**Hand-over after the customer visit: two-in-one buildable toy robot**

The customer is a consumer brand selling teaching toys through shops. It has them made under contract and wants 50,000 kits a year. Children from eight up build the robot themselves, at home or in clubs, then play without a phone or remote.

One kit builds a bull or a dinosaur on wheels, one at a time, and can be changed back. A small cross-head screwdriver must be enough.

What they want:
- Infrared sensing. The bull reacts to a hand 50 to 250 mm away; the dinosaur follows a dark line.
- Seven play modes, chosen on the toy. The bull's eyes glow in three colours. Something on the dinosaur moves as it drives.
- At least 0.25 m/s forward on a table. It crosses 2 mm edges and stays upright when it starts, stops and reverses.
- Either animal within 165 mm wide, 145 mm long and 120 mm high, and under 350 g with cells.
- 6 V from household cells. No access to them without a tool, no loose fastener at the cover, and no harm from a cell put in backwards.

What children do to it: lean on the bull's back (110 N), press down on a horn (30 N), and force a wheel round by hand (0.1 N m). None may break it. Use is indoors, dry, with dust and crumbs. EN 71 and EN 62115 apply.

Price aim: 9.50 euros ex works without cells, tooling written off over three years. The buyer will drop features before going above it.

Our side is an ordinary contract toy maker: moulding hall, tool room, printing, welding and assembly lines. Outside suppliers cover stampings, springs, turned and headed parts, die castings, rubber, textiles, motors, circuit boards and packaging.

The designer's answer:

**What play does to it**

Hands load this toy far more than driving does. The cases are 110 N on the back, 30 N on a horn and 0.1 N m on a wheel. For driving, the hardest case is a 2 mm edge. With 50 mm wheels and the full 350 g on them, that takes 3.4 N x 9.8 mm = 0.034 N m over both wheels.

**1. One core that turns over**

Two skins on one upright core would need a second set of sensors for the floor. Instead the core makes a quarter turn about its axle between the forms. The infrared parts that look ahead on the bull then look down on the dinosaur, and one main board serves both. That saves parts, which serves the price aim. The axle stays 25 mm above the floor either way.

The dinosaur's head, back and tail form one unit. It clicks on with a nib in each cheek and a hook in the body's seam.

**2. Fitting two motors into the width**

Each wheel has its own 130-size brushed motor, so the robot steers by speed difference. End to end, the motors would push each gearbox out by 10.5 mm and make the bull about 169 mm wide, over the limit. One above the other, they leave it at 148 mm.

The energy comes from four AAA cells. Four AA cells weigh about 46 g more and would take the dinosaur from an estimated 300 g to almost the 350 g limit.

**3. Gearing from one repeated gear**

- Four 10:30 stages and an outside pair of 32:38 teeth give 96:1. Then 12,500 rpm becomes 130 rpm, or 0.34 m/s running free.
- At best efficiency the motor gives 0.7 mN m. Times 96, less a tenth at each of five meshes, that is 0.04 N m a wheel. The pair gives 0.08 N m against the 0.034 needed.
- All six intermediate gears are the same acetal piece on 2 mm steel pins, so one mould makes them all. There are no encoders; turns are timed. Both follow from the price.

**4. A wheel that a hand can force**

A worm drive needs fewer gears, but loses more of a small motor's torque to friction. Spur gears lose less, and a clutch protects them from a forced wheel. Six sprung acetal fingers sit in the notched cup of the gearbox's last gear and click round at an estimated 0.07 N m. Forced from the wheel, that is 0.07 x 38 / 32 = 0.083 N m plus friction, just below the 0.1 N m of the brief.

**5. Staying upright on two wheels and a skid**

A castor has small parts that collect hair. A fixed acetal skid, 33 mm behind the axle, does the job. Its sole has a ramp at each end, and the dinosaur's heel has one in front, to climb 2 mm edges. The weight holds it down with only about 0.03 N m (estimate), less than the drives can give. So the controller takes 0.3 s to reach full speed (0.34 / 0.3 = 1.1 m/s²) and backs at a third of it.

The bull's switch panel clears the floor by 3.7 mm, enough for a 2 mm edge.

**6. Carrying a child's lean**

Take all 110 N on the wheels, and let the axle bear only at the inner ends of the body's bosses. Then 55 N x 18.6 mm on a 4 mm axle gives 163 MPa. Drawn C45 yields at about 500 MPa, so it takes that, and even the 326 MPa with all 110 N on one wheel. Each wheel's bearing reaches past the tyre's middle, so the tyre's load falls within it.

**7. Eyes, sensors and controls**

- Lamps on the main board shine through separate wells into milky lenses, behind a tinted visor.
- Two emitters sit outside two receivers, with walls between them. For line following, a plug-in hood shades the receivers and ends 7.4 mm above the floor.
- The mode button is on top. A three-place switch underneath selects the form, with off in the middle.

**8. Horns that come off without a tool**

The bull's horns would look wrong on the dinosaur. Screws would be slow and easily lost, so each horn has a peg with a T-head that locks by a quarter turn. An O-ring under its socket holds the angle.

**9. Tusks that nod without a motor of their own**

A third motor would work against the price aim. On each side an idler takes motion from the outside gear to a 42-tooth gear under a dome. Two lobes on the dome press the tusk's heel, about four times a second at full speed, and its own weight brings it back.

**10. Cells and leads**

- The door has two hooks and a captive M2 screw in a brass insert.
- Ribs stand proud of each plus contact, so only a plus pole reaches it. The board adds a reverse guard and a resettable fuse.
- Four pairs of leads end in keyed plugs, and none crosses a moving joint. The battery's plug is three-way, too wide for any other socket.

**Making**

- At 50,000 a year every plastic piece is injection moulded in its own colour, so nothing is painted.
- Shells: ABS, 2 mm walls, drawn along the axle with 1 degree of draft.
- Gear cases: nylon. One core forms all the pin seats, so the centres hold.
- Small gears: three-plate moulds, with the gate sunk below the running face or on a free end.
- Axle: C45 wire with rolled grooves. Output shafts: cold headed.
- Contacts: stamped brass, nickel plated.
- Bought: motors, pins, switches, optical parts, plugs, O-rings, ribbon, 16 tapping screws, two washer-head screws, and the door's screw, keeper and insert.

**Assembly and service**

1. Press the pinions on the motors, and fit contacts and insert in the battery case. This is factory work.
2. Join the two gear cases round motors and battery case; add pins, gears, clutches and covers.
3. Build the face on the main board and plug in the right motor. Snap the face on the gearbox, plug in battery and left motor, and click on the switch panel.
4. Screw on the left shell, slide in the top cover and plug in its button, add the skid, and screw on the right shell.
5. Add axle, side gears, wheels and cones, then horns, cells and door.
6. Close the dinosaur's head on the crest and its back on the tail; add eyes, gears, domes and tusks.

Cones, wheels, side gears and horns come off by hand, which frees the shell screws.

**Check against the brief**

- Size: met, within 165 x 145 x 120 mm. Bull 148 x 62 x 87 mm, or 68 mm long with the horns turned back; dinosaur about 135 x 129 x 109 mm.
- Mass: to be weighed. Estimates are 240 g for the bull and about 300 g for the dinosaur.
- Speed: 0.34 m/s free; to be tested under load.
- 2 mm edges: to be tested. Torque is enough; the tyres' grip decides. The skid meets the edge 28 mm behind the axle, so it carries 0.03 / 0.028 = 1.07 N and leaves 2.35 - 1.07 = 1.28 N on the tyres. A round foot of 4.4 mm radius would meet the edge at 57 degrees, need 1.07 x tan 57° = 1.65 N and stick. The ramp rises at 24 degrees, or 28 with the wheels already up. With friction of 0.2, which adds 11 degrees, it needs 1.07 x tan 39° = 0.87 N, a grip of 0.68. The dinosaur's heel carries about 0.04 / 0.05 = 0.8 N (estimate) and leaves 2.1 N. With a round 3 mm it would meet the edge at 70 degrees and need 2.2 N. Its ramp stands at 40 degrees with the wheels up, and with friction of 0.3 needs 0.8 x tan 57° = 1.2 N, a grip of 0.6.
- Upright: not met against a block, otherwise to be tested. It depends on the controller's limits. Backed hard against something that blocks its wheels, either animal falls on its face, as there is no runner under the chin and the weight holds the dinosaur with only about 0.04 N m. The core needs a runner that clears 2 mm edges in both stances, and such a runner touches the floor at most 21 mm ahead of the axle. There the weight holds 0.03 + 2.35 x 0.021 = 0.08 N m on the bull and 0.04 + 2.94 x 0.021 = 0.10 N m on the dinosaur, but blocked drives give up to 2 x 0.075 = 0.15 N m (estimate). So the runner has to be worked out together with a lower torque in reverse.
- 110 N lean: the axle holds; shells, mode switch and skid are to be tested.
- 30 N on a horn: to be tested. 30 N x 30.2 mm on a 6.5 mm peg would be about 34 MPa with the horn up, close to what ABS bears. With the horn turned back it would be more, as the slot cored in the peg then weakens it more. So the peg is 8 mm thick, which leaves a section modulus of about 37 mm³ beside the slot, and so 906 / 37 = 24 MPa with the horn turned back.
- Forced wheel: to be tested; the slip torque is an estimate and lies close to the 0.1 N m.
- Hand sensing, line following, modes and eye colours: to be tested with the controller's software.
- Moving feature: provided by the tusks; their return by weight is to be tested.
- Building with one screwdriver: to be tested. Gear pins and output shafts have to be pressed in, and the ribbon and the dinosaur's pupils are glued, which the factory should do.
- Change of form: possible with one screwdriver, but to be tried with children. The skid would foul the dinosaur's face, so the right shell must come off to remove it, and again to refit it.
- 6 V, tool access and captive screw: met. Four cells give 4 x 1.5 = 6 V, the door opens only once its screw is undone, and a 5 mm keeper holds that screw in the door's 2.4 mm hole. Reversed cells: to be tested.
- EN 71 and EN 62115: to be tested, above all the open outside gears, which also collect dust. They can draw in a finger or hair, so shells and head need guards that still let the idlers mesh and the side gears come off.
- Price: not costed, so the 9.50 euros are not shown. Before release it has to be worked out, with the tooling for 43 moulded shapes spread over 150,000 kits. If it comes out higher, the buyer must be asked which features to drop.

**Open points**

The model below still lacks these, and both hold up its release:

- Gear guards, for the child's safety.
- A chin runner, for the brief.

design.py (build123d, millimetres) builds the pieces and their assembly, and ends with product, the parts list, where each made piece names the folder of its shop programs. Its other words: bodies: what moves as one, the first standing still; joins: how the copies of a body hold; joints: a tree, each at 0 in the pose drawn; flexible: thin and springy; stops: copies that meet at the end of a range; couples: gears, screws, belts and cables; followers: pushed along until they touch; rolls: how it runs on the floor; cables: drawn only; order: each copy with the way it comes from, and how far; show: about six seconds of the product at work; along: threaded on before the wire is fixed; beside: lies by the product; yearly: how many are made in a year; spec: the ratings, loads, sizes and flows of such a product; drives: what moves each axis. Part 1 of 4:

FILE: design.py
"""Infrared robot kit. Its one core is built as the bull; the dinosaur's trim lies beside it, put together and ready to click on.

x runs along the axle, the face looks toward -y, z is up. Wheel, gear and horn parts are built about their own z,
which is the distance out from the robot's middle plane.
"""
import math
from functools import cache

from build123d import *


DRAFT, LOW_DRAFT = 1.0, 0.6  # outer walls; ribs, bosses and bores
SHUT_DRAFT = 3  # open edges and slits lean, so that the mould's halves shut at an angle
WALL = 2.0
LEAD_IN = 0.3
RUN, END_FLOAT = 0.25, 0.2  # running clearance of moulded bores; end play at each face of a gear
GATE_DIMPLE_D, GATE_DIMPLE_H = 1.8, 0.6  # a pin gate's pip stays below the face that runs


def polar(r, angle, centre=(0, 0)):
    return centre[0] + r * math.cos(math.radians(angle)), centre[1] + r * math.sin(math.radians(angle))


def slope(angle):
    return math.tan(math.radians(angle))


def bearing(a, b):
    return math.degrees(math.atan2(b[1] - a[1], b[0] - a[0]))


def apex(a, from_a, b, from_b):
    """The point at these distances from a and b, on the left of the way from a to b."""
    span = math.dist(a, b)
    return polar(from_a, bearing(a, b) + math.degrees(math.acos((from_a ** 2 + span ** 2 - from_b ** 2) / (2 * from_a * span))), a)


def stood(at):
    """Where a place (y, z) on the bull's core lies in the dinosaur; and the other way round."""
    return at[1] - AXLE_Z, at[0] + AXLE_Z


# Body: the side outline at the seam, as (y, z)
HALF_WIDTH, EDGE_R = 37.5, 3.5
BROW, BROW_R = (22, 41), 41.5
CHIN_R = 78
CHIN = (BROW[0] - BROW_R + CHIN_R, BROW[1])
NAPE_R, NAPE_ANGLE = 21, 106
NAPE = polar(BROW_R - NAPE_R, NAPE_ANGLE, BROW)
BACK_Y = NAPE[0] + NAPE_R
BELLY_Z, STEP_Y, STEP_Z, CORNER_R = 4, 27, 11, 4.3
LIP_L, LIP_T = 1.5, 0.97  # tongue and rebate along the seam

# Face; depths are measured in from the body's outline
WINDOW_X, WINDOW_Z0, WINDOW_Z1, WINDOW_ARC_R = 31.2, 24.4, 69, 98
WINDOW_LOW_R, WINDOW_HIGH_R, WINDOW_BLEND = 5, 9, 0.5
VISOR_FRONT, VISOR_FLANGE, VISOR_INSIDE, VISOR_BACK, FLANGE_W = 1.6, 2.7, 3.4, 4.3, 1.5
MASK_BACK = VISOR_BACK + 1.6
EYE_X, EYE_Z, EYE_D, PUPIL_D = 17.1, 46.5, 24.6, 17.4
GLINT, GLINT_D = (2.1, 2.4), 7
EYE_FRONT, EYE_FLOOR, EYE_BACK = 3.5, 4.6, 5.7
WELL_D, WELL_BORE = 27.6, 22.6  # light wells behind the eyes
PEG_X, PEG_Z, PEG_HEAD_D, PEG_HEAD_H, PEG_SEAT_Y = 26.2, 28.8, 3.9, 1.4, -15.9
PEG_D, PEG_L, PEG_BARB, PEG_PLAY = 3.2, 6, 0.35, 0.15  # split shank that snaps through the mask
SLOT_Z, SLOT_X, SLOT_R = 15, 16.4, 5.1
BEZEL_FRONT, BEZEL_FLOOR_Y, BEZEL_T = 0.9, -8.5, 1.3
EMITTER_X, RECEIVER_X, OPTIC_HOLE_D, HOOD_HOLE_D = 16.6, 7.6, 6.5, 3.5
BAFFLE_X, BAFFLE_PEG_D = (EMITTER_X + RECEIVER_X) / 2, 1.8

# Top cover and mode button
COVER_X, COVER_Y0, COVER_Y1, COVER_H, COVER_NOSE_R, COVER_SIDE_ANGLE = 19.3, -2.8, 29, 3.1, 2.6, 10
TAB_X, TAB_Y0, TAB_Y1, TAB_H, TAB_R = 28.4, -3.8, 27, 1.1, 2.5
COVER_CEILING, COVER_GAP = 1.8, 0.1
BUTTON_Y, BUTTON_D, BUTTON_TRAVEL = 9.7, 15.6, 0.25
BUTTON_PLAY, BUTTON_FLANGE_T = 0.25, 1  # the flange floats under the cover, and meets the shells 0.3 past the click
COVER_SCREW_X = 12.5

# Switch panel in the underside
PANEL_X, PANEL_Y0, PANEL_ARCH_Y, PANEL_ARCH_R = 21, -6.5, 5, 16
PANEL_Z, PANEL_FLANGE_Z, PANEL_T = BELLY_Z - 0.3, BELLY_Z + WALL + 0.45, 1.6
SLIDER_Z, SLIDER_X, SLIDER_T, KNOB_W, OVERTRAVEL = BELLY_Z + 2.9, 7.2, 1.15, 4.2, 0.4  # all but the knob lies inside
FORK_X, FORK_W, FORK_T, FORK_GRIP = 20.3, 2, 1.35, 0.06  # two forks take the main board's lower edge
FORK_NIB_Z, FORK_NIB_H, FORK_HOLE_D = 12.6, 0.25, 1.5  # the rear jaw's nib clicks into the board, and carries the panel until the shells do

# Skid under the back
SKID_Y, SKID_R, SKID_X, SKID_NECK, SKID_NECK_X = 33, 2, 4.5, (28.3, 32.5), 1.7
SKID_FRONT, SKID_REAR = (27.2, 24), (37.2, 33)  # where each ramp of its sole ends, and the ramp's angle: they climb 2 mm edges

# Wheels
AXLE_Z = 25
AXLE = (0, AXLE_Z)
AXLE_D, AXLE_L, AXLE_CHAMFER, AXLE_BOSS_X = 4, 129, 0.5, 33
WHEEL_R, TYRE_X, TYRE_W, TYRE_CROWN, TYRE_SEAT_R = 25, 51.6, 15.8, 0.7, 22.7
WHEEL_GEAR_X, RIM_X, WEB_X, HUB_FACE_X = 39.5, 42.7, 43.2, 62.5
WHEEL_FLOAT, HUB_BOSS_X = 0.25, 52.8  # the hub's bearing reaches past the middle of the tyre
RIM_R, RIM_BORE_R, TUBE_R, TUBE_BORE_R, FACE_R = 23.5, 21.4, 17.1, 15.9, 18.8
RIBS, RIB_ANGLE, HUB_BLEND, RIB_BLEND = 4, 202, 0.75, 0.6
CONE_X0, CONE_X1, CONE_TIP_R, CONE_ANGLE = 47.3, 67.7, 3.7, 19
COLLET_X, COLLET_T, COLLET_FINGERS, COLLET_GAP = HUB_BOSS_X + WHEEL_FLOAT, 1.2, 4, 1  # the cone's slit boss
BEAD_H, BEAD_ENTRY, BEAD_RELEASE = 0.25, 30, 55  # its bead: catch, and the flanks' angles to the axle
CONE_END_ROOM = 0.2  # past the axle's end, so that the bead is home before the cone bottoms
GROOVE_D, GROOVE_X0, GROOVE_X1 = 3.4, COLLET_X + 0.1, COLLET_X + 1.3  # rolled in the axle

# Outside gears
OUTER_MODULE, WHEEL_TEETH, SIDE_TEETH, SIDE_GEAR_ANGLE = 0.8, 38, 32, 37
OUTER_BACKLASH = 0.14
OUTPUT = polar(OUTER_MODULE * (WHEEL_TEETH + SIDE_TEETH) / 2, SIDE_GEAR_ANGLE, AXLE)
SIDE_GEAR_X0, SIDE_GEAR_X1, SIDE_FLANGE_R, SIDE_FLANGE_T = 37.9, 42, 14.2, 1.1
SIDE_WEB_T, SIDE_HOLES, SIDE_HOLE_D, SIDE_HOLE_R = 1.8, 5, 5.5, 7

# Gearbox: four stages of 10:30 a side. Places are (back, up) from the cluster pin; the left box is the right one turned over.
MODULE, PINION_TEETH, GEAR_TEETH, SHIFT = 0.5, 10, 30, 0.35
CENTRES = MODULE * (PINION_TEETH + GEAR_TEETH) / 2
PIN_Y, PIN_Z = OUTPUT[0] - CENTRES, OUTPUT[1]
AT_PIN, AT_OUTPUT, AT_MOTOR, AT_IDLER = (0, 0), (CENTRES, 0), (0, CENTRES), (0, -CENTRES)
POST = 22  # the posts that join the two cases
EARS, EAR_D = [(-11.6, 0), (12.9, 12.9), (12.9, -12.9)], 4.8
CASE_X, CASE_FLOOR_X, LOBE_X, LOBE_FLOOR_X, CASE_RIM_X, LID_X = 14.5, 16, 26.5, 28, 32.6, 33.8
POCKET_R, CASE_WALL = 8.25, 1.4
STRUT_AT, STRUT_T, STRUT_BARB = 21.3, 1.2, 0.75  # two struts a case carry the main board, and one of them snaps on it
TONGUE_AT, TONGUE_T, TONGUE_H, TONGUE_X = 17.3, 1.5, 1.8, 11  # a tongue a case slides under a hook of the battery case
CLUSTER_L, CLUSTER_FACE, CLUSTER_X, CLUSTER_RECESS_R, CLUSTER_GATE_R = 7.8, 2.8, (16.5, 20.3, 24.4), 5.4, 2.75
THRUST_D = 3.6  # the bosses that the gears run against; 0.37 clear of the next gear's tips
PINION_X, PINION_TOPPING = 16.7, 0.15  # topped to 6.05, so that the motor goes in with its pinion on
PIN_D, PIN_L, PIN_X, IDLER_PIN_L, IDLER_PIN_X = 2, 22, 12.8, 18, 15.5  # ISO 2338, lengths +-0.5: bottomed in the case, through in the cover
PINS = [(AT_PIN, PIN_X, CLUSTER_X[0], CLUSTER_X[2]), (AT_IDLER, IDLER_PIN_X, CLUSTER_X[1], CLUSTER_X[1])]  # place, foot, first and last gear on it
PIN_RUN, PIN_PRESS = 0.15, 0.06  # gears on 2 mm steel; nylon seats on it
CLUTCH_FLOAT = 0.15
CLUTCH_X0, CLUTCH_X1 = LOBE_FLOOR_X + CLUTCH_FLOAT, CASE_RIM_X - CLUTCH_FLOAT
CLUTCH_WEB_X, CREST_R, CREST_ANGLE, NOTCHES, CLUTCH_GATE_R = CLUTCH_X0 + 1, 4.9, 5.5, 18, 2.3
GATE_TRACK_W, GATE_TRACK_H = 1.4, 0.4  # the clutch gear's gate runs over a groove in the case's floor
DRUM_D, DRUM_X1, FINGERS, FINGER_T, FINGER_GAP, DETENT_R, DRUM_GATE_R = 9.4, 37.7, 6, 0.8, 1.8, 5.4, 2.85
FINGER_X0, FINGER_X1 = CLUTCH_WEB_X + 0.1, DRUM_X1 - 1.2
SLEEVE_D, HEX_AF, SPIGOT_D = 12, 3, 2
SHAFT_X0, SHAFT_X1 = LOBE_X, 40.9
SHELL_SCREW_X = 34.8

# 130-size motor. Its tail is held by the end cap's rim, so any maker's rear bearing has room (6.1 x 1.5 here, 10 x 2.3 on an FA-130)
MOTOR_D, MOTOR_FLATS, MOTOR_L, MOTOR_CAP_L, MOTOR_BOSS_D, MOTOR_BOSS_H = 20.1, 15.1, 25, 5, 6.1, 1.6
MOTOR_SHAFT_D, MOTOR_SHAFT_L, MOTOR_TAG, MOTOR_TAG_L = 2, 9, 6.6, 3
MOTOR_RPM, MOTOR_FLOAT, MOTOR_TAIL_ROOM_D = 12500, 0.1, 11  # 1 A stalled; end play between the two cases
PINION_L = CASE_X + MOTOR_SHAFT_L - PINION_X  # a flat anvil presses it flush with the shaft's end

# Horns: rows of (distance out, rise, radius) along the middle line
HORN_AT, HORN_LEAN = (23, 67), 9
HORN_ROWS = [(42.3, 0, 7.1), (48, 0.1, 6.6), (53.5, 0.4, 6.0), (59, 1.2, 5.6), (64, 3.0, 5.3), (67.7, 6.2, 4.9),
             (69.6, 10.3, 4.4), (70.2, 14.5, 3.9), (70.2, 19.7, 3.6)]
HORN_WALL, HORN_PEG_D, HORN_KEY_W, HORN_KEY_H = 2.2, 8, 1.8, 1.1
HORN_BOSS_X, BAYONET_W, BAYONET_T, HORN_HEAD_L = 28, 4, 2, 2.6  # the peg's T-head passes a slot at the end of its bore, and turns behind it
SOCKET_X, SOCKET_R0, SOCKET_R1, SOCKET_GROOVES, SOCKET_BORE = 37.7, 9.9, 7.7, 4, 9.1
RING_BORE, RING_CORD, RING_SQUEEZED = 8, 2, 1.7  # the O-ring whose friction keeps a horn as it is set

# Tapping screws, 2.2 mm
SCREW_D, SCREW_L, PILOT_D, CLEAR_D, HEAD_ROOM_D = 2.2, 8, 1.75, 2.4, 4.7

# The dinosaur's trim. For that build the core stands a quarter turn about the axle, on its face, with the switch panel to the front.
# The trim is built in this stance, and its places are (y, z) there: the axle stays at (0, 25), and the head looks toward -y.
TRIM_WALL, TRIM_GAP, RIM_T, POCKET_BLEND = 1.5, 0.2, 1.2, 0.5  # covers; their play on the core; ribs, tubes and the rims round pockets
CORE_STEP_Y, CORE_TOP_Z = stood((BACK_Y, STEP_Z))
HEAD_AT, HEAD_R, HEAD_X = (0, 79.3), 22, HALF_WIDTH + TRIM_GAP + TRIM_WALL
FACE_Y, FACE_Z = CORE_STEP_Y - TRIM_GAP - TRIM_WALL, 54.3  # the face plate hangs in front of the core's step
NECK_Y, NECK_Z, CHEEK_Z = 17, 64.7, 50.2
BROW_Z, BROW_LIP_Y, BROW_ANGLE = 79.6, -19.6, 45
CROWN_ANGLE, HEAD_WELL_D = 116, 6.2
CROWN = polar(HEAD_R, CROWN_ANGLE, HEAD_AT)
HEAD_SCREWS = [polar(16.6, CROWN_ANGLE, HEAD_AT), polar(12, -55, HEAD_AT)]  # the second lies behind the dome
BOSS_D, BOSS_PRESS, LUG_X = 4.8, 0.08, 1.5  # each screw's boss is pressed through a lug or root, which lies between the two halves' tubes
REGISTER_D, REGISTER_H, WELL_FLOOR = 4, 1.5, 1.3  # and its stepped end into the floor of the other half's well
SEAT_X = LUG_X + REGISTER_H + WELL_FLOOR
PILOT_END_X = SCREW_L - SEAT_X + 1.5
DINO_EYE_X, DINO_EYE_Z, DINO_EYE_H, DINO_EYE_EDGE_R, DINO_PUPIL_Z, DINO_PUPIL_T = 24, 66.7, 6.4, 1, 4.8, 1
CLAW_X, CLAW_Z, CLAW_W, CLAW_T, CLAW_BARB = 6.4, -TRIM_WALL - 0.15, 4, 1, 0.4  # two claws of each eye click into a window of the face
CREST_X, CREST_TIP, CREST_TIP_R, CREST_ANGLES = 6.7, (-31.4, 106.4), 2.2, (101, 157)
CREST_BACK, CREST_FRONT = (-16.5, 105), (-25.4, 95.1)  # a point on each flank
ROOT_R = BOSS_D / 2 + TRIM_WALL  # the crest's root passes the seam to the upper screw
HUMP_AT, HUMP_R, HUMP_X, HUMP_EDGE_R, HUMP_Y = (6, 50), 52, 35, 2.5, 8.3  # the black back
HUMP_Z = 55.3  # it ends above the top cover
BAND_AT, BAND_R, BAND_X, BAND_EDGE_R = (13, 50), 53, 17, 1.8
SPIKE_LINE, SPIKE_FOOT, SPIKE_LIP, SPIKE_PITCH, SPIKES = [(13.5, 101.7), (26, 107.2), (40, 108.9)], (31.5, 96), 2.8, 39, 2
LUG_SCREW, TAIL_SCREW, LUG_WELL_D, TAIL_WELL_D = (24.8, 71), (59.8, 59), 5.4, 4.8  # the back's screws pass a lug of the head and the tail's root
HUMP_SCREWS = [(LUG_SCREW, HUMP_X, LUG_WELL_D), (TAIL_SCREW, BAND_X, TAIL_WELL_D)]  # each with the wall that it goes in by, and its well
TAIL_X, TAIL_TIP, TAIL_TIP_R, TAIL_RISE = 6.5, (90.9, 36.5), 7.3, 10
HEEL_R, SHIN_RISE, TAIL_Y, TAIL_ARCH_Y, TAIL_TOP_Z = 3, 54, 60.5, 68, 62  # its heel is the third point of support, and its arch frees the mode button
HEEL = (53.5, HEEL_R)
HEEL_SLOPE, HEEL_RAMP_L, HEEL_RAMP_R = 38, 7.5, 2  # the ramp in front of the heel climbs 2 mm edges; it is steeper than the trim's tilt beside the bull
HOOK_Y, HOOK_T, HOOK_BARB, HOOK_Z = 46.7, 1.4, 0.7, 68  # a hook on the tail's root clicks into a slot in the core's seam
NIB_D, NIB_H = 3.2, 0.6  # a nib in each cheek of the head clicks into a dimple in the core's side
HOOD_R, HOOD_Y, HOOD_WALL = 3.8, -17.6, 1.15  # the sensor hood plugs into the bezel and shades both receivers; built in the bull's frame
HOOD_WAIST_Y = (HOOD_Y + BEZEL_FLOOR_Y) / 2  # its bore is drafted from both ends to here, where the peg has its root
HOOD_PEG_D, HOOD_PEG_W, HOOD_PEG_SLIT = 3.85, 2.2, 1.4  # two prongs that spring against the wall of the bezel's hole

# Each side gear turns a dome, through an idler on the tusk's post. Two lobes on the dome press the tusk's heel down, and its weight brings it back.
DOME_TEETH, IDLER_TEETH, IDLER_GATE_R, IDLER_RECESS_H = 42, 20, 5.2, 0.8  # the idler lies behind the tusk
DOME_IDLER_AT = apex(stood(OUTPUT), OUTER_MODULE * (SIDE_TEETH + IDLER_TEETH) / 2, HEAD_AT, OUTER_MODULE * (DOME_TEETH + IDLER_TEETH) / 2)
IDLER_FACE_X, IDLER_STEP_D, IDLER_STEP_X = 41.7, 6.8, 41.8  # it stays behind the wheel's rim, on a step of the post that is the tusk's shoulder
TUSK_RISE = 1  # the tusk's pivot stands above the idler's, so that its hub clears the stretched tyre
TUSK_AT = (DOME_IDLER_AT[0], DOME_IDLER_AT[1] + TUSK_RISE)
DOME_GEAR_X, DOME_FLANGE_X, DOME_X0, DOME_FLANGE_R = HEAD_X + END_FLOAT, 42.5, 43.7, 17.6
DOME_R, DOME_SKIRT_X, DOME_X1, DOME_TOP_R, DOME_WAIST, DOME_WALL = 16.3, 45, 54.3, 7.6, (13.2, 50.6), 1.6
DOME_BOSS_END_X = DOME_X1 - 6
DOME_GROOVES, DOME_GROOVE_W, DOME_GROOVE_H = 4, 2, 0.5
LOBES, LOBE_R, LOBE_D, LOBE_H = 2, 18.1, 6.4, 2.3
DOME_PEG_D, DOME_PEG_X, DOME_PEG_CHAMFER = 8, 61, 1
DOME_SHANK_D, DOME_STUD_D, DOME_PEG_BORE, DOME_PEG_SLIT, DOME_BOSS_X, DOME_BARB = 6.6, 5.6, 3, 1.8, 33, 0.5  # the peg's stud snaps into the head
TUSK_X0, TUSK_X1, TUSK_HUB_X, TUSK_HUB_D, TUSK_WELL_D, TUSK_HEEL_R = DOME_X0 + END_FLOAT, 49.5, 50.3, 8.4, 6.2, 5
TUSK_BOSS_X = IDLER_FACE_X + END_FLOAT  # its boss keeps the idler on
TUSK_ARM = 8.2
TUSK_HEEL, TUSK_HEEL_AT_REST = (apex(HEAD_AT, r + TUSK_HEEL_R, TUSK_AT, TUSK_ARM) for r in (LOBE_R, DOME_R))
TUSK_NOD = round(bearing(TUSK_AT, TUSK_HEEL_AT_REST) - bearing(TUSK_AT, TUSK_HEEL), 1)
TUSK_TOP, TUSK_BELLY = [(-24.6, 68.4), (-12, 61.6), (4, 60)], [(-27.3, 68.4), (-17, 56.3), (-2.6, 51.9)]  # three points on each flank, from the tip
PIVOT_D, PIVOT_X, PIVOT_SCREW_L, PIVOT_HEAD_D = 4.6, 45.3, 6, 5.8  # a post of the head, and a washer-head screw in it

# Battery bay for four AAA cells (IEC R03, 10.5 x 44.5 at most)
BAY_X, BAY_Z, BAY_H, BAY_WALL, BAY_Y0, BAY_Y1 = 24.9, 37.7, 44.2, 1.3, 23.4, 34.7
CELL_Y, CELL_PITCH, CELL_D, CELL_L = 30, 11, 10.3, 44.3
CELL_ZS = [BAY_Z + (k - 1.5) * CELL_PITCH for k in range(4)]
CONTACT_T, CONTACT_W, CONTACT_H, PIP_D, PIP_H, BARB = 0.38, 8.6, 9, 3.4, 0.5, 0.3
TAG_W, TAG_L, TAG_OFFSET = 2, 3.8, 2.8
CATCH_Y, CATCH_HOLE_D, NIB_L, NIB_W = 27.3, 2.8, 2, 1.4  # a bridge contact bows over a nib, which then stands in its hole
CONTACT_X = BAY_X - 0.15
CONTACTS = [(1, BAY_Z - CELL_PITCH, 2), (-1, BAY_Z, 2), (1, BAY_Z + CELL_PITCH, 2), (-1, CELL_ZS[0], 1), (-1, CELL_ZS[3], 1)]  # side, z, cells
SPRING_D, SPRING_WIRE, SPRING_FREE = 5.4, 0.45, 8
SPRING_FITTED = 2 * (CONTACT_X - CONTACT_T) - PIP_H - CELL_L
CLIP_XS, CLIP_Z0, CLIP_Z1, BATTERY_LEAD_D = (-24.1, -21.6), 16.5, 19, 1.0  # slots that grip the minus and the plus lead
RIBBON_W, RIBBON_T, RIBBON_END_Z = 10, 0.1, 30  # it lies under the cells and lifts them out
DOOR_Z0, DOOR_Z1, DOOR_SCREW_Z, DOOR_HOOK_X, DOOR_SEAT_Y, DOOR_BOSS_Y = 15.7, 59.9, 64.6, 14, 34.9, 33.9
DOOR_FRONT, DOOR_BACK = 0.35, 1.95
DOOR_SCREW_D, DOOR_SCREW_L, DOOR_HEAD_D, INSERT_D, INSERT_L, KEEPER_D, KEEPER_T = 2, 5, 4, 3, 4, 5, 0.3  # captive M2 screw in a brass insert
INSERT_Y = DOOR_BOSS_Y - KEEPER_T

# Boards
BOARD_T, BOARD_Y, BOARD_X, BOARD_Z0, BOARD_Z1, BOARD_R = 1.2, -2.4, 30.5, 8.5, 65, 2
BOARD_FACE_Y = BOARD_Y - BOARD_T
BOARD_SCREWS = [(0, 33), (0, 54)]
BATTERY_SOCKET, BUTTON_SOCKET = (-25.5, 12.3), (23, 52.5)  # the middle of each pin row
MOTOR_SOCKETS = [(-7, 61.6), (25.5, 12.3)]  # for the right and the left drive, each by its motor's tail
SWITCH_Z, SWITCH_L, SWITCH_W, SWITCH_H, SWITCH_STEP, LEVER_L = 10.7, 10.6, 4.4, 4.5, 2, 3
SWITCH_Y = BOARD_Y + SWITCH_W / 2
SWITCH_PINS, SWITCH_PIN_HOLE_D, SWITCH_LEGS, SWITCH_LEG_HOLE_D = (-3, -1, 1, 3), 0.9, (-5.1, 5.1), 1.5
KEY_BOARD_X, KEY_BOARD_W, KEY_BOARD_R, KEY_BOARD_Z = 21, 14, 1, 72
KEY_WIRES, KEY_RELIEFS = ([(x, y) for x in (8, 6)] for y in (0.5, -4.5))  # each lead is threaded through a bare hole on the way to its pad
TACT_W, TACT_H, TACT_BODY_H, TACT_PINS = 6, 5, 3.5, (6.5, 4.5)
PLUG_PITCH, PLUG_H, LEAD_PITCH = 2, 8, 2.54
SOCKET_KEY_SIDE, SOCKET_FAR_SIDE, SIDE_ENTRY_H = 1.7, 2.8, 4.8  # JST PH: the body stands off-centre on its pin row
BATTERY_WAYS = 3  # the middle way is empty: too wide for every other socket, so the cells cannot be plugged in past the fuse


# ---------------------------------------------------------------- features

def post(a, b, d, mode=Mode.ADD, draft=LOW_DRAFT):
    """A round boss or core from point a, where it is d across, narrowing to point b."""
    way = Vector(b) - Vector(a)
    plane = Plane(a, z_dir=way)
    if draft:
        add(Solid.make_cone(d / 2, d / 2 - way.length * slope(draft), way.length, plane), mode=mode)
    else:
        add(Solid.make_cylinder(d / 2, way.length, plane), mode=mode)


def hole(a, b, d, lead_in=LEAD_IN, draft=0.0):
    """A cored hole from its mouth a, which has a lead-in, to b, where it is d across."""
    way = Vector(b) - Vector(a)
    mouth = d + 2 * way.length * slope(draft)
    post(a, b, mouth, Mode.SUBTRACT, draft)
    if lead_in:
        add(Solid.make_cone(mouth / 2 + lead_in, mouth / 2 - 0.1, lead_in + 0.1, Plane(a, z_dir=way)), mode=Mode.SUBTRACT)


def pilot(a, b):
    """The cored hole for a tapping screw, from its mouth a to b."""
    hole(a, b, PILOT_D - math.dist(a, b) * slope(LOW_DRAFT), draft=LOW_DRAFT)


def gate_dimple(at, way):
    post(at, Vector(at) + Vector(way) * GATE_DIMPLE_H, GATE_DIMPLE_D, Mode.SUBTRACT, 20)


def turned(*corners, mode=Mode.ADD):
    """Revolves the section with these (radius, z) corners about z."""
    revolve(Face(Wire.make_polygon([(r, 0, z) for r, z in corners])), Axis.Z, mode=mode)


def drawn(shape, plane, start, end, draft=0.0, mode=Mode.ADD):
    """Extrudes a flat shape from start to end along the plane's normal, narrowing by the draft."""
    for face in (plane.offset(start) * shape).faces():
        face = face if face.normal_at().dot(plane.z_dir) * (end - start) > 0 else -face
        extrude(face, abs(end - start), taper=draft, mode=mode)


def rect(u0, u1, v0, v1, r=0.0):
    face = Face(Wire.make_polygon([(u0, v0), (u1, v0), (u1, v1), (u0, v1)]))
    return face.fillet_2d(r, face.vertices()) if r else face


def polygon(*corners):
    return Face(Wire.make_polygon(corners))


def arcs(*runs):
    """A face bounded by runs of points: a line through two, an arc through three."""
    return Face(Wire([Edge.make_line(*run) if len(run) == 2 else Edge.make_three_point_arc(*run) for run in runs]))


def rounded(*corners, inset=0.0):
    """The outline through (u, v, radius) corners, listed counter-clockwise, moved in by inset."""
    moved = []
    for a, b, c in zip(corners[-1:] + corners[:-1], corners, corners[1:] + corners[:1]):
        turn = (bearing(b, c) - bearing(a, b) + 180) % 360 - 180
        moved.append((polar(inset / math.cos(math.radians(turn / 2)), bearing(a, b) + 90 + turn / 2, b), b[2] and b[2] - math.copysign(inset, turn)))
    face = polygon(*(at for at, _ in moved))
    for at, r in moved:
        face = face.fillet_2d(r, [face.vertices().sort_by_distance(at)[0]]) if r > 0 else face
    return face


def disc(at, d):
    return Face(Wire.make_circle(d / 2, Plane((*at, 0))))


def belt(*rounds):
    """The outline drawn tight round (u, v, radius) circles, listed counter-clockwise."""
    pairs = list(zip(rounds, rounds[1:] + rounds[:1]))
    normals = [math.degrees(math.atan2(b[1] - a[1], b[0] - a[0]) - math.acos((a[2] - b[2]) / math.dist(a[:2], b[:2]))) for a, b in pairs]
    edges = []
    for k, (a, b) in enumerate(pairs):
        sweep_angle = (normals[k] - normals[k - 1]) % 360
        if a[2]:
            edges.append(Edge.make_three_point_arc(*(polar(a[2], normals[k] - sweep_angle * t, a) for t in (1, 0.5, 0))))
        edges.append(Edge.make_line(polar(a[2], normals[k], a), polar(b[2], normals[k], b)))
    return Face(Wire(edges))


def hexagon(across_flats):
    return Face(Wire.make_polygon([polar(across_flats / math.sqrt(3), 60 * k) for k in range(6)]))


def gear(module, teeth, shift=0.0, thinning=0.0, topping=0.0):
    """Involute outline, 20 degrees, with a tooth on +x."""
    pitch_r, pressure = module * teeth / 2, math.radians(20)
    base_r, tip_r, root_r = pitch_r * math.cos(pressure), pitch_r + module * (1 + shift) - topping, pitch_r - module * (1.25 - shift)
    thick = module * (math.pi / 2 + 2 * shift * math.tan(pressure)) - thinning

    def half(r):
        roll = math.acos(min(base_r / r, 1))
        return math.degrees(thick / (2 * pitch_r) + math.tan(pressure) - pressure - math.tan(roll) + roll)

    foot_r = base_r if base_r > root_r + 0.1 else root_r
    flank, edges = (foot_r, (foot_r + tip_r) / 2, tip_r), []
    for k in range(teeth):
        at, pitch = 360 * k / teeth, 360 / teeth
        up, down = [polar(r, at - half(r)) for r in flank], [polar(r, at + half(r)) for r in flank[::-1]]
        before, after, following = (polar(root_r, a) for a in (at - half(root_r), at + half(root_r), at + pitch - half(root_r)))
        edges += [Edge.make_three_point_arc(*up), Edge.make_line(up[-1], down[0]), Edge.make_three_point_arc(*down), Edge.make_line(after, following)]
        if foot_r > root_r:
            edges += [Edge.make_line(before, up[0]), Edge.make_line(down[-1], after)]
    return Face(Wire(edges))


SIDE, TOP = Plane.YZ, Plane.XY  # (y, z) along +x, and (x, y) along +z
FRONT = Plane.XZ  # (x, z) along -y


# ---------------------------------------------------------------- the skin

@cache
def side_outline(inset=0.0, rounded=True):
    """The body's outline at the seam, moved in by inset."""
    belly, step_y, step_z, back = BELLY_Z + inset, STEP_Y - inset, STEP_Z + inset, BACK_Y - inset
    chin_end = 180 + math.degrees(math.asin((CHIN[1] - belly) / (CHIN_R - inset)))
    with BuildSketch() as outline:
        with BuildLine():
            for centre, r, a, b in ((NAPE, NAPE_R, 0, NAPE_ANGLE), (BROW, BROW_R, NAPE_ANGLE, 180), (CHIN, CHIN_R, 180, chin_end)):
                CenterArc(centre, r - inset, a, b - a)
            Polyline(polar(CHIN_R - inset, chin_end, CHIN), (step_y, belly), (step_y, step_z), (back, step_z), (back, NAPE[1]))
        make_face()
        if rounded:
            corners = outline.vertices().filter_by(lambda v: v.Y < step_z + 0.1)
            fillet([v for v in corners if v.Y < belly + 0.1 or v.X > back - 0.1], CORNER_R - inset)
    return outline.face()


def brow_y(inset, z):
    return BROW[0] - math.sqrt((BROW_R - inset) ** 2 - (z - BROW[1]) ** 2)


@cache
def skin(inset):
    """The body without draft, less inset all round: the panels take their curve from it."""
    return Solid.extrude(SIDE.offset(-60) * side_outline(inset, False), (120, 0, 0))


@cache
def hull(inset):
    """The right half of the body with its draft and its rounded edge, less inset all round."""
    with BuildPart() as half:
        drawn(side_outline(inset), SIDE, 0, HALF_WIDTH - inset, DRAFT)
        fillet(half.faces().sort_by(Axis.X)[-1].edges(), EDGE_R - inset)
    return half.part


def curved(shape, outer, inner, plane=FRONT, span=(-12, 30), draft=0.0, mode=Mode.ADD):
    """A plate of this shape that follows the skin, between two insets."""
    with BuildPart() as plate:
        drawn(shape, plane, *span, draft)
        add(skin(outer), mode=Mode.INTERSECT)
        add(skin(inner), mode=Mode.SUBTRACT)
    add(plate.part, mode=mode)


@cache
def window(grow=0.0):
    """The visor's window; its sill rises from the seam by the draft."""
    x, sill = WINDOW_X + grow, WINDOW_Z0 - grow
    with BuildSketch() as outline:
        Polygon((0, sill), (x, sill + x * slope(DRAFT)), (x, 80), (-x, 80), (-x, sill + x * slope(DRAFT)), align=None)
        with Locations((0, WINDOW_Z1 - WINDOW_ARC_R)):
            Circle(WINDOW_ARC_R + grow, mode=Mode.INTERSECT)
        fillet(outline.vertices().filter_by(lambda v: v.Y > EYE_Z), WINDOW_HIGH_R + grow)
        fillet(outline.vertices().filter_by(lambda v: v.Y < EYE_Z and abs(v.X) > 1), WINDOW_LOW_R + grow)
    return outline.face()


def sensor_slot(grow=0.0):
    r, belly = SLOT_R + grow, SLOT_X * slope(LOW_DRAFT)
    return belt((SLOT_X, SLOT_Z, r), (0, SLOT_Z + r + belly, 0), (-SLOT_X, SLOT_Z, r), (0, SLOT_Z - r - belly, 0))


def panel_arch(grow=0.0):
    r, x, y = 1.8 + grow, PANEL_X - 2, PANEL_Y0 + 1.8
    return belt((x, y, r), (0, PANEL_ARCH_Y, PANEL_ARCH_R + grow), (-x, y, r), (0, y - r - x * slope(LOW_DRAFT), 0))


def door_outline(grow=0.0):
    r, x, fall = 1.5 + grow, BAY_X - 1.4, BAY_X * slope(LOW_DRAFT)
    low, high = DOOR_Z0 + 1.5 + fall, DOOR_Z1 - 1.5
    with BuildSketch() as outline:
        add(belt((x, low, r), (x, high, r), (0, high + r + fall, 0), (-x, high, r), (-x, low, r), (0, low - r - fall, 0)))
        add(belt((0, DOOR_SCREW_Z, 4 + grow), (0, DOOR_Z1 - 4, 5.5 + grow)))
    return outline.face()


def on_gearbox(at):
    """(y, z) of a place on the right gearbox."""
    return PIN_Y + at[0], PIN_Z + at[1]


# ---------------------------------------------------------------- body

@cache
def shell_half():
    inside = HALF_WIDTH - WALL
    with BuildPart() as shell:
        add(hull(0))
        add(hull(WALL), mode=Mode.SUBTRACT)
        # Bearing bosses for axle and horn; pads for the gearbox screws
        post((inside + 0.1, *AXLE), (AXLE_BOSS_X, *AXLE), AXLE_D + 3)
        post((inside + 0.1, *HORN_AT), (HORN_BOSS_X, *HORN_AT), HORN_PEG_D + 3)
        for at in map(on_gearbox, EARS):
            post((inside + 0.1, *at), (LID_X, *at), HEAD_ROOM_D + 2.6)
            hole((HALF_WIDTH, *at), (SHELL_SCREW_X, *at), HEAD_ROOM_D, 0)
            hole((HALF_WIDTH, *at), (LID_X, *at), CLEAR_D, 0)
        hole((HALF_WIDTH, *AXLE), (AXLE_BOSS_X, *AXLE), AXLE_D + RUN, draft=LOW_DRAFT)
        hole((HALF_WIDTH, *HORN_AT), (HORN_BOSS_X + BAYONET_T, *HORN_AT), HORN_PEG_D, draft=LOW_DRAFT)
        slot = disc(HORN_AT, HORN_PEG_D) & rect(0, BACK_Y, HORN_AT[1] - BAYONET_W / 2, HORN_AT[1] + BAYONET_W / 2)
        drawn(slot, SIDE, HORN_BOSS_X + BAYONET_T, HORN_BOSS_X, mode=Mode.SUBTRACT)
        hole((inside, *OUTPUT), (HALF_WIDTH, *OUTPUT), SLEEVE_D + 0.1)
        post((HALF_WIDTH, *stood(DOME_IDLER_AT)), (HALF_WIDTH - NIB_H - 0.1, *stood(DOME_IDLER_AT)), NIB_D + 0.1, Mode.SUBTRACT, 45)  # for the dinosaur's head
        # Ribs that steady button board, battery case and switch panel, each with a lead-in at its lower (0) or upper (-1) edge
        case_foot, case_top, panel_top = BAY_Z - BAY_H / 2 - BAY_WALL, BAY_Z + BAY_H / 2 + BAY_WALL, PANEL_FLANGE_Z + PANEL_T
        ribs = [*((rect(BUTTON_Y + s - 0.75, BUTTON_Y + s + 0.75, KEY_BOARD_Z - 0.1, 84), KEY_BOARD_X - 5, 0) for s in (-4, 4)),
                (rect(CELL_Y, BACK_Y, case_top, case_top + 1.5), BAY_X - 6, 0), (rect(CELL_Y - 1.5, CELL_Y, STEP_Z, case_foot + 0.1), BAY_X - 6, -1),
                *((rect(y, y + 1.3, z, panel_top + 2.6), reach, 0) for y in (PANEL_Y0 - 0.4, STEP_Y - 8) for z, reach in ((panel_top, PANEL_X - 4), (BELLY_Z, PANEL_X + 2.2)))]
        for section, reach, edge in ribs:
            with BuildPart() as rib:
                drawn(section, SIDE, inside + 0.1, reach, LOW_DRAFT)
                chamfer(rib.faces().sort_by(Axis.X)[0].edges().sort_by(Axis.Z)[edge], 2 * LEAD_IN)
                add(hull(WALL / 2), mode=Mode.INTERSECT)
    return shell.part


def seam_lip(inset, length):
    """The inner half of the wall, carried on past the seam to -x."""
    with BuildPart() as lip:
        drawn(side_outline(inset), SIDE, 0, 0.5 - length, DRAFT)
        extrude(lip.faces().sort_by(Axis.X)[0], 0.5, taper=30)  # lead-in
        drawn(side_outline(WALL - length * slope(DRAFT)), SIDE, -length, 0, DRAFT, Mode.SUBTRACT)
    return lip.part


def cut_openings():
    """Windows across the seam: visor, sensors, switch panel, button, battery door, skid and the dinosaur's tail."""
    drawn(window(), FRONT, 3, 30, mode=Mode.SUBTRACT)
    drawn(sensor_slot(), FRONT, 8, 30, mode=Mode.SUBTRACT)
    drawn(panel_arch(), TOP, 0, PANEL_FLANGE_Z + 0.5, mode=Mode.SUBTRACT)
    drawn(belt((COVER_SCREW_X, BUTTON_Y, 2.55), (0, BUTTON_Y + 2.7, 0), (-COVER_SCREW_X, BUTTON_Y, 2.55), (0, BUTTON_Y - 2.7, 0)),
          TOP, KEY_BOARD_Z, 90, mode=Mode.SUBTRACT)
    drawn(door_outline(), FRONT, -BAY_Y1 + 2, -BACK_Y - 1, mode=Mode.SUBTRACT)
    drawn(rect(-SKID_NECK_X - 0.1, SKID_NECK_X + 0.1, SKID_NECK[0] - 0.1, SKID_NECK[1] + 0.1), TOP, STEP_Z - 1, STEP_Z + WALL + 1, mode=Mode.SUBTRACT)
    low, high = (AXLE_Z + HOOK_Y + y for y in (-TRIM_GAP, HOOK_T + HOOK_BARB + 0.5))
    drawn(rect(-LUG_X - TRIM_GAP, LUG_X + TRIM_GAP, low, high), FRONT, -COVER_Y1, -BACK_Y, mode=Mode.SUBTRACT)


def window_edges(shell):
    """Where the visor's window and the sensor slot break through the outer skin."""
    def on_skin(point):
        centre, r = (BROW, BROW_R) if point.Z > BROW[1] else (CHIN, CHIN_R)
        return abs(r - abs(point.X) * slope(DRAFT) - math.dist((point.Y, point.Z), centre)) < 0.05

    def on_rim(point):
        return min(shape.outer_wire().distance_to((point.X, point.Z, 0)) for shape in (window(), sensor_slot())) < 0.01

    return [edge for edge in shell.edges() if (point := edge @ 0.5).Y < 0 and on_skin(point) and on_rim(point)]


def make_right_shell():
    with BuildPart() as shell:
        add(shell_half())
        add(seam_lip(WALL - LIP_T, LIP_L))
        cut_openings()
        fillet(window_edges(shell), WINDOW_BLEND)
    return shell.part


def make_left_shell():
    with BuildPart() as shell:
        add(shell_half().mirror(Plane.YZ))
        drawn(side_outline(WALL - LIP_T - 0.1), SIDE, 0, -LIP_L - 0.2, DRAFT, Mode.SUBTRACT)
        cut_openings()
        fillet(window_edges(shell), WINDOW_BLEND)
    return shell.part


def make_visor():
    with BuildPart() as visor:
        curved(window(-0.15), VISOR_FRONT, VISOR_BACK)
        curved(window(FLANGE_W), VISOR_FLANGE, VISOR_BACK)
        curved(window(-1.6), VISOR_INSIDE, VISOR_BACK + 1, mode=Mode.SUBTRACT)
        for x in (-PEG_X, PEG_X):
            curved(disc((x, PEG_Z), PEG_HEAD_D + 2.2), VISOR_FRONT + 0.5, VISOR_BACK)
            hole((x, -22, PEG_Z), (x, PEG_SEAT_Y, PEG_Z), PEG_HEAD_D + 0.2, 0)
            hole((x, PEG_SEAT_Y, PEG_Z), (x, -10, PEG_Z), PEG_D + PEG_PLAY, 0)
            drawn(disc((x, PEG_Z), PEG_HEAD_D + 0.2) & rect(x - 0.9, x + 0.9, 0, EYE_Z), FRONT, -PEG_SEAT_Y, 10, mode=Mode.SUBTRACT)  # way for the barbs
    return visor.part


def make_visor_peg():
    r, head, tip = PEG_D / 2, PEG_HEAD_D / 2, -PEG_L - 1.5
    with BuildPart() as peg:
        turned((0, tip), (r - 0.05, tip), (r + PEG_BARB, -PEG_L - 0.4), (r + PEG_BARB, -PEG_L), (r, -PEG_L), (r, 0), (head, 0), (head, PEG_HEAD_H), (0, PEG_HEAD_H))
        fillet(peg.edges().filter_by(GeomType.CIRCLE).sort_by(Axis.Z)[-1], 0.6)
        for s in (-1, 1):
            drawn(rect(-2, 2, tip, -PEG_L), SIDE, s * 0.8, s * 2, mode=Mode.SUBTRACT)
        drawn(rect(-0.5, 0.5, tip - 1, -0.3, 0.45), SIDE, -2, 2, mode=Mode.SUBTRACT)
    return peg.part


def make_face_mask():
    with BuildPart() as mask:
        curved(window(FLANGE_W), VISOR_BACK, MASK_BACK)
        with BuildPart():  # light wells and bosses
            for s in (-1, 1):
                post((s * EYE_X, -16, EYE_Z), (s * EYE_X, BOARD_FACE_Y, EYE_Z), WELL_D, draft=DRAFT)
                post((s * PEG_X, -16, PEG_Z), (s * PEG_X, PEG_SEAT_Y + PEG_L - PEG_PLAY, PEG_Z), PEG_D + 2.6)
            for x, z in BOARD_SCREWS:
                post((x, -16, z), (x, BOARD_FACE_Y, z), 2 * SCREW_D + 0.4)
            add(skin(VISOR_BACK + 0.5), mode=Mode.INTERSECT)
        for s in (-1, 1):
            curved(disc((s * EYE_X, EYE_Z), EYE_D + 0.2), 0, EYE_BACK, mode=Mode.SUBTRACT)
            curved(disc((s * EYE_X, EYE_Z - EYE_D / 2 + 0.7), 3), 0, EYE_BACK - 0.4, mode=Mode.SUBTRACT)  # room for the lens's gate
            post((s * EYE_X, -16, EYE_Z), (s * EYE_X, 0, EYE_Z), WELL_BORE, Mode.SUBTRACT, DRAFT)
            hole((s * PEG_X, -16, PEG_Z), (s * PEG_X, PEG_SEAT_Y + PEG_L, PEG_Z), PEG_D + PEG_PLAY, 0)
        for x, z in BOARD_SCREWS:
            pilot((x, BOARD_FACE_Y, z), (x, BOARD_Y - SCREW_L - (0.9 if z > EYE_Z else 2.5), z))
    return mask.part


GLINT_AT = (GLINT[0], EYE_Z + GLINT[1])

def make_eye_lens():
    """A milky diffuser: the ring and the glint stand proud and glow round the pupil."""
    with BuildPart() as lens:
        curved(disc((0, EYE_Z), EYE_D), EYE_FRONT, EYE_BACK)
        curved(disc((0, EYE_Z), PUPIL_D + 0.2), 0, EYE_FLOOR, mode=Mode.SUBTRACT)
        curved(disc((0.4 - PUPIL_D / 2, EYE_Z), 2.2), 0, EYE_FLOOR, mode=Mode.SUBTRACT)  # room for the pupil's gate
        curved(disc(GLINT_AT, GLINT_D), EYE_FRONT, EYE_BACK - 0.5)
    return lens.part


def make_pupil():
    with BuildPart() as pupil:
        curved(disc((0, EYE_Z), PUPIL_D), EYE_FRONT, EYE_FLOOR)
        drawn(disc(GLINT_AT, GLINT_D + 0.2), FRONT, 0, 30, mode=Mode.SUBTRACT)
    return pupil.part


def make_sensor_bezel():
    floor_back = BEZEL_FLOOR_Y + BEZEL_T
    with BuildPart() as bezel:
        drawn(sensor_slot(-0.15), FRONT, -floor_back, 18, LOW_DRAFT)
        add(skin(BEZEL_FRONT), mode=Mode.INTERSECT)
        for s in (-1, 1):  # lugs behind the shells
            curved(rect(*sorted((s * (SLOT_X + SLOT_R - 0.8), s * (SLOT_X + SLOT_R + 1.4))), SLOT_Z - 1.2, SLOT_Z + 1.2), WALL + 0.5, 12, span=(-floor_back, 18), draft=LOW_DRAFT)
        drawn(sensor_slot(-1.32), FRONT, 18, -BEZEL_FLOOR_Y, LOW_DRAFT, Mode.SUBTRACT)
        for s in (-1, 1):  # baffles between emitter and receiver, pegged into the board
            drawn(rect(s * BAFFLE_X - 1.05, s * BAFFLE_X + 1.05, SLOT_Z - 4.6, SLOT_Z + 4.6), FRONT, -floor_back, -BOARD_FACE_Y, LOW_DRAFT)
            post((s * BAFFLE_X, BOARD_FACE_Y, SLOT_Z), (s * BAFFLE_X, BOARD_Y + 0.3, SLOT_Z), BAFFLE_PEG_D - 0.15, draft=0)
            for x in (EMITTER_X, RECEIVER_X):
                hole((s * x, floor_back, SLOT_Z), (s * x, BEZEL_FLOOR_Y, SLOT_Z), OPTIC_HOLE_D, 0)
        # Blind socket in the middle, for the dinosaur's sensor hood
        post((0, floor_back, SLOT_Z), (0, BOARD_FACE_Y - 0.8, SLOT_Z), HOOD_HOLE_D + 2.2)
        hole((0, BEZEL_FLOOR_Y, SLOT_Z), (0, BOARD_FACE_Y - 2, SLOT_Z), HOOD_HOLE_D, 0)
    return bezel.part


TOP_SPAN = (70, 90)


def top_edges(part):
    """The edges between a cover's curved top and its flat or upright sides."""
    tops = [face for face in part.faces() if face.geom_type == GeomType.CYLINDER and abs(face.normal_at().X) < 0.01 and face.normal_at().Z > 0.2]
    edges = [edge for face in tops for edge in face.edges()]
    return [edge for edge in edges if edges.count(edge) == 1]


def make_top_cover():
    with BuildSketch() as section:
        add(side_outline(-COVER_H, False))
        add(rect(COVER_Y0, COVER_Y1, *TOP_SPAN), mode=Mode.INTERSECT)
        fillet(section.vertices().filter_by(lambda v: v.Y > TOP_SPAN[0] + 1 and not COVER_Y0 + 0.1 < v.X < COVER_Y1 - 0.1), COVER_NOSE_R)
    with BuildPart() as cover:
        drawn(section.face(), SIDE, -TAB_X, TAB_X)
        foot, head = (COVER_X - (z - 76) * slope(COVER_SIDE_ANGLE) for z in TOP_SPAN)
        drawn(Face(Wire.make_polygon([(-foot, TOP_SPAN[0]), (foot, TOP_SPAN[0]), (head, TOP_SPAN[1]), (-head, TOP_SPAN[1])])), FRONT, -40, 10, mode=Mode.INTERSECT)
        fillet([edge for end in cover.faces().filter_by(lambda f: abs(f.normal_at().X) > 0.9) for edge in end.edges() if edge.center().Z > TOP_SPAN[0] + 0.1], 0.6)
        for x0, x1 in ((COVER_X - 0.3, TAB_X), (-TAB_X, 0.3 - COVER_X)):
            with BuildPart() as tab:
                curved(rect(x0, x1, TAB_Y0, TAB_Y1, TAB_R), -TAB_H, 1, TOP, TOP_SPAN)
                fillet(top_edges(tab.part), 0.35)
        curved(rect(-COVER_X - 3, COVER_X + 3, COVER_Y0 + 2, TAB_Y1 - 1), -TAB_H, 1, TOP, TOP_SPAN)
        add(skin(-COVER_GAP), mode=Mode.SUBTRACT)
        x, y = BUTTON_D / 2 + 2.3, BUTTON_Y + BUTTON_D / 2 + 2.2  # a room for the button, with ribs round it and shallow pockets beyond
        curved(rect(-x, x, COVER_Y0 + 2.6, y, 1), -COVER_CEILING, 2, TOP, TOP_SPAN, mode=Mode.SUBTRACT)
        for pocket in (rect(3 - COVER_X, COVER_X - 3, y + 1.4, COVER_Y1 - 2.8, 1),
                       *(rect(*sorted((s * (x + 1.4), s * (COVER_X - 3))), COVER_Y0 + 2.6, y, 1) for s in (-1, 1))):
            curved(pocket, WALL - COVER_H, 2, TOP, TOP_SPAN, mode=Mode.SUBTRACT)
        for x in (-COVER_SCREW_X, COVER_SCREW_X):  # bosses through the seam's slot
            with BuildPart():
                post((x, BUTTON_Y, 85), (x, BUTTON_Y, KEY_BOARD_Z), 5.05)
                add(skin(-COVER_CEILING - 0.5), mode=Mode.INTERSECT)
            pilot((x, BUTTON_Y, KEY_BOARD_Z), (x, BUTTON_Y, KEY_BOARD_Z + 9.5))
        drawn(disc((0, BUTTON_Y), BUTTON_D + 0.4), TOP, *TOP_SPAN, mode=Mode.SUBTRACT)
    return cover.part


def make_mode_button():
    r, flange_top = BUTTON_D / 2, BUTTON_PLAY - COVER_CEILING
    with BuildPart() as button:
        curved(disc((0, BUTTON_Y), BUTTON_D), -COVER_H - 0.35, flange_top + BUTTON_FLANGE_T, TOP, TOP_SPAN)
        curved(rect(-r - 1.9, r + 1.9, BUTTON_Y - r - 1.8, BUTTON_Y + r + 1.8, 2), flange_top, flange_top + BUTTON_FLANGE_T, TOP, TOP_SPAN)
        curved(disc((0, BUTTON_Y), BUTTON_D - 2.8), 1.1 - COVER_H, 2, TOP, TOP_SPAN, mode=Mode.SUBTRACT)
        with BuildPart():  # stem down to the switch
            post((0, BUTTON_Y, 85), (0, BUTTON_Y, KEY_BOARD_Z + TACT_H), 2.8)
            add(skin(0.5 - COVER_H), mode=Mode.INTERSECT)
    return button.part


def make_switch_panel():
    top = PANEL_FLANGE_Z + PANEL_T
    slot_x, slot_y = KNOB_W / 2 + SWITCH_STEP, KNOB_W / 2 + 0.25
    with BuildPart() as panel:
        drawn(panel_arch(-0.1), TOP, PANEL_FLANGE_Z, PANEL_Z, DRAFT)
        chamfer(panel.faces().sort_by(Axis.Z)[0].edges(), 0.3)
        drawn(rect(-PANEL_X - 2, PANEL_X + 2, PANEL_Y0 - 1.7, PANEL_ARCH_Y + PANEL_ARCH_R + 1.6, 2), TOP, PANEL_FLANGE_Z, top)
        drawn(panel_arch(-1.5), TOP, top, PANEL_Z + 1.5, DRAFT, Mode.SUBTRACT)
        # Funnel round the slider
        drawn(rect(-SLIDER_X - SWITCH_STEP, SLIDER_X + SWITCH_STEP, PANEL_Y0 + 0.5, SWITCH_Y + slot_y + 2.8, 1), TOP, PANEL_Z + 1, SLIDER_Z, DRAFT)
        drawn(rect(-slot_x - OVERTRAVEL, slot_x + OVERTRAVEL, SWITCH_Y - slot_y, SWITCH_Y + slot_y, 0.4), TOP, PANEL_Z, top, mode=Mode.SUBTRACT)
        drawn(rect(-slot_x - 2, slot_x + 2, SWITCH_Y - slot_y - 2, SWITCH_Y + slot_y + 2, 2.5), TOP, PANEL_Z, PANEL_Z + 2.1, 45, Mode.SUBTRACT)
        drawn(rect(-0.25, 0.25, SWITCH_Y + 5.5, SWITCH_Y + 7.5), TOP, PANEL_Z, PANEL_Z + 0.25, mode=Mode.SUBTRACT)  # tick of the off place
        for s in (-1, 1):  # forks for the main board
            for face, out, tip in ((BOARD_FACE_Y + FORK_GRIP / 2, -1, FORK_NIB_Z - 1.2), (BOARD_Y - FORK_GRIP / 2, 1, FORK_NIB_Z + 1.5)):
                back = face + out * FORK_T
                jaw = polygon((face, top - 1), (back, top - 1), (back - out * 0.1, tip), (face + out * 0.4, tip), (face, tip - 0.7))
                drawn(jaw, SIDE, s * FORK_X - FORK_W / 2, s * FORK_X + FORK_W / 2)
            post((s * FORK_X, face, FORK_NIB_Z), (s * FORK_X, face - FORK_NIB_H, FORK_NIB_Z), FORK_HOLE_D - 0.1, draft=45)
    return panel.part


def make_slider():
    with BuildPart() as slider:
        drawn(rect(-KNOB_W / 2, KNOB_W / 2, -KNOB_W / 2, KNOB_W / 2, 0.6), TOP, 0, PANEL_Z + 0.3 - SLIDER_Z, DRAFT)
        chamfer(slider.faces().sort_by(Axis.Z)[0].edges(), 0.3)
        drawn(rect(-SLIDER_X, SLIDER_X, -3.2, 3.2, 0.8), TOP, 0, SLIDER_T)  # covers the slot in every place
        drawn(rect(-1.1, 1.1, -0.9, 0.9), TOP, SLIDER_T, SWITCH_Z - SWITCH_H / 2 - LEVER_L - SLIDER_Z - 0.4, mode=Mode.SUBTRACT)
        chamfer(slider.faces().sort_by(Axis.Z)[-1].inner_wires()[0].edges(), 0.4)
    return slider.part


def make_skid():
    """Third point of support; its T-root is trapped in the seam"""
    def foot(inset):
        (front, front_rise), (rear, rear_rise) = SKID_FRONT, SKID_REAR
        tip = polar(SKID_R / math.cos(math.radians(front_rise + rear_rise) / 2), 270 + (rear_rise - front_rise) / 2, (SKID_Y, SKID_R))
        return rounded((*tip, SKID_R), (rear, tip[1] + (rear - tip[0]) * slope(rear_rise), 0.8), (rear - 0.8, STEP_Z, 1.8),
                       (front, STEP_Z, 1.8), (front, tip[1] + (tip[0] - front) * slope(front_rise), 0.8), inset=inset)

    with BuildPart() as skid:
        for s in (-1, 1):
            drawn(foot(0), SIDE, 0, s * SKID_X, DRAFT)
            drawn(foot(1.5), SIDE, s * SKID_X, s * 1, DRAFT, Mode.SUBTRACT)
            drawn(rect(SKID_NECK[0] - 0.8, SKID_NECK[1] + 0.3, STEP_Z + WALL + 0.15, STEP_Z + WALL + 1.25), SIDE, 0, s * SKID_X, LOW_DRAFT)
        drawn(rect(*SKID_NECK, STEP_Z - 0.5, STEP_Z + WALL + 0.5), SIDE, -SKID_NECK_X, SKID_NECK_X)
    return skid.part


# ---------------------------------------------------------------- battery bay

def nib_window(s, z):
    return Solid.extrude(TOP.offset(z - NIB_W / 2) * rect(*sorted((s * (BAY_X - 1.4), s * (BAY_X - 0.1))), BAY_Y0, CATCH_Y - NIB_L / 2), (0, 0, NIB_W))


def tag_slot(z):
    return Solid.extrude(FRONT.offset(-BAY_Y0) * rect(-CONTACT_X, 1 - CONTACT_X, z + TAG_OFFSET - TAG_W / 2 - 0.1, z + TAG_OFFSET + TAG_W / 2 + 0.1), (0, BAY_WALL, 0))


def over_hook(s, y0, y1, z0, z1):
    """A block as wide as the hook for the tongue of gear case s; z0 and z1 count outward from the tongue's inner face."""
    face = TONGUE_AT - TONGUE_T / 2 + 0.1
    section = rect(y0, y1, *sorted(PIN_Z - s * (face + z) for z in (z0, z1)))
    return Solid.extrude(SIDE.offset(s * TONGUE_X) * section, (s * (CASE_X - 0.5 - TONGUE_X), 0, 0))


def hook_window(s):
    return over_hook(s, BAY_Y0 - TONGUE_H - 0.1, BAY_Y0 + 1.5 * BAY_WALL, 0, 1.1)
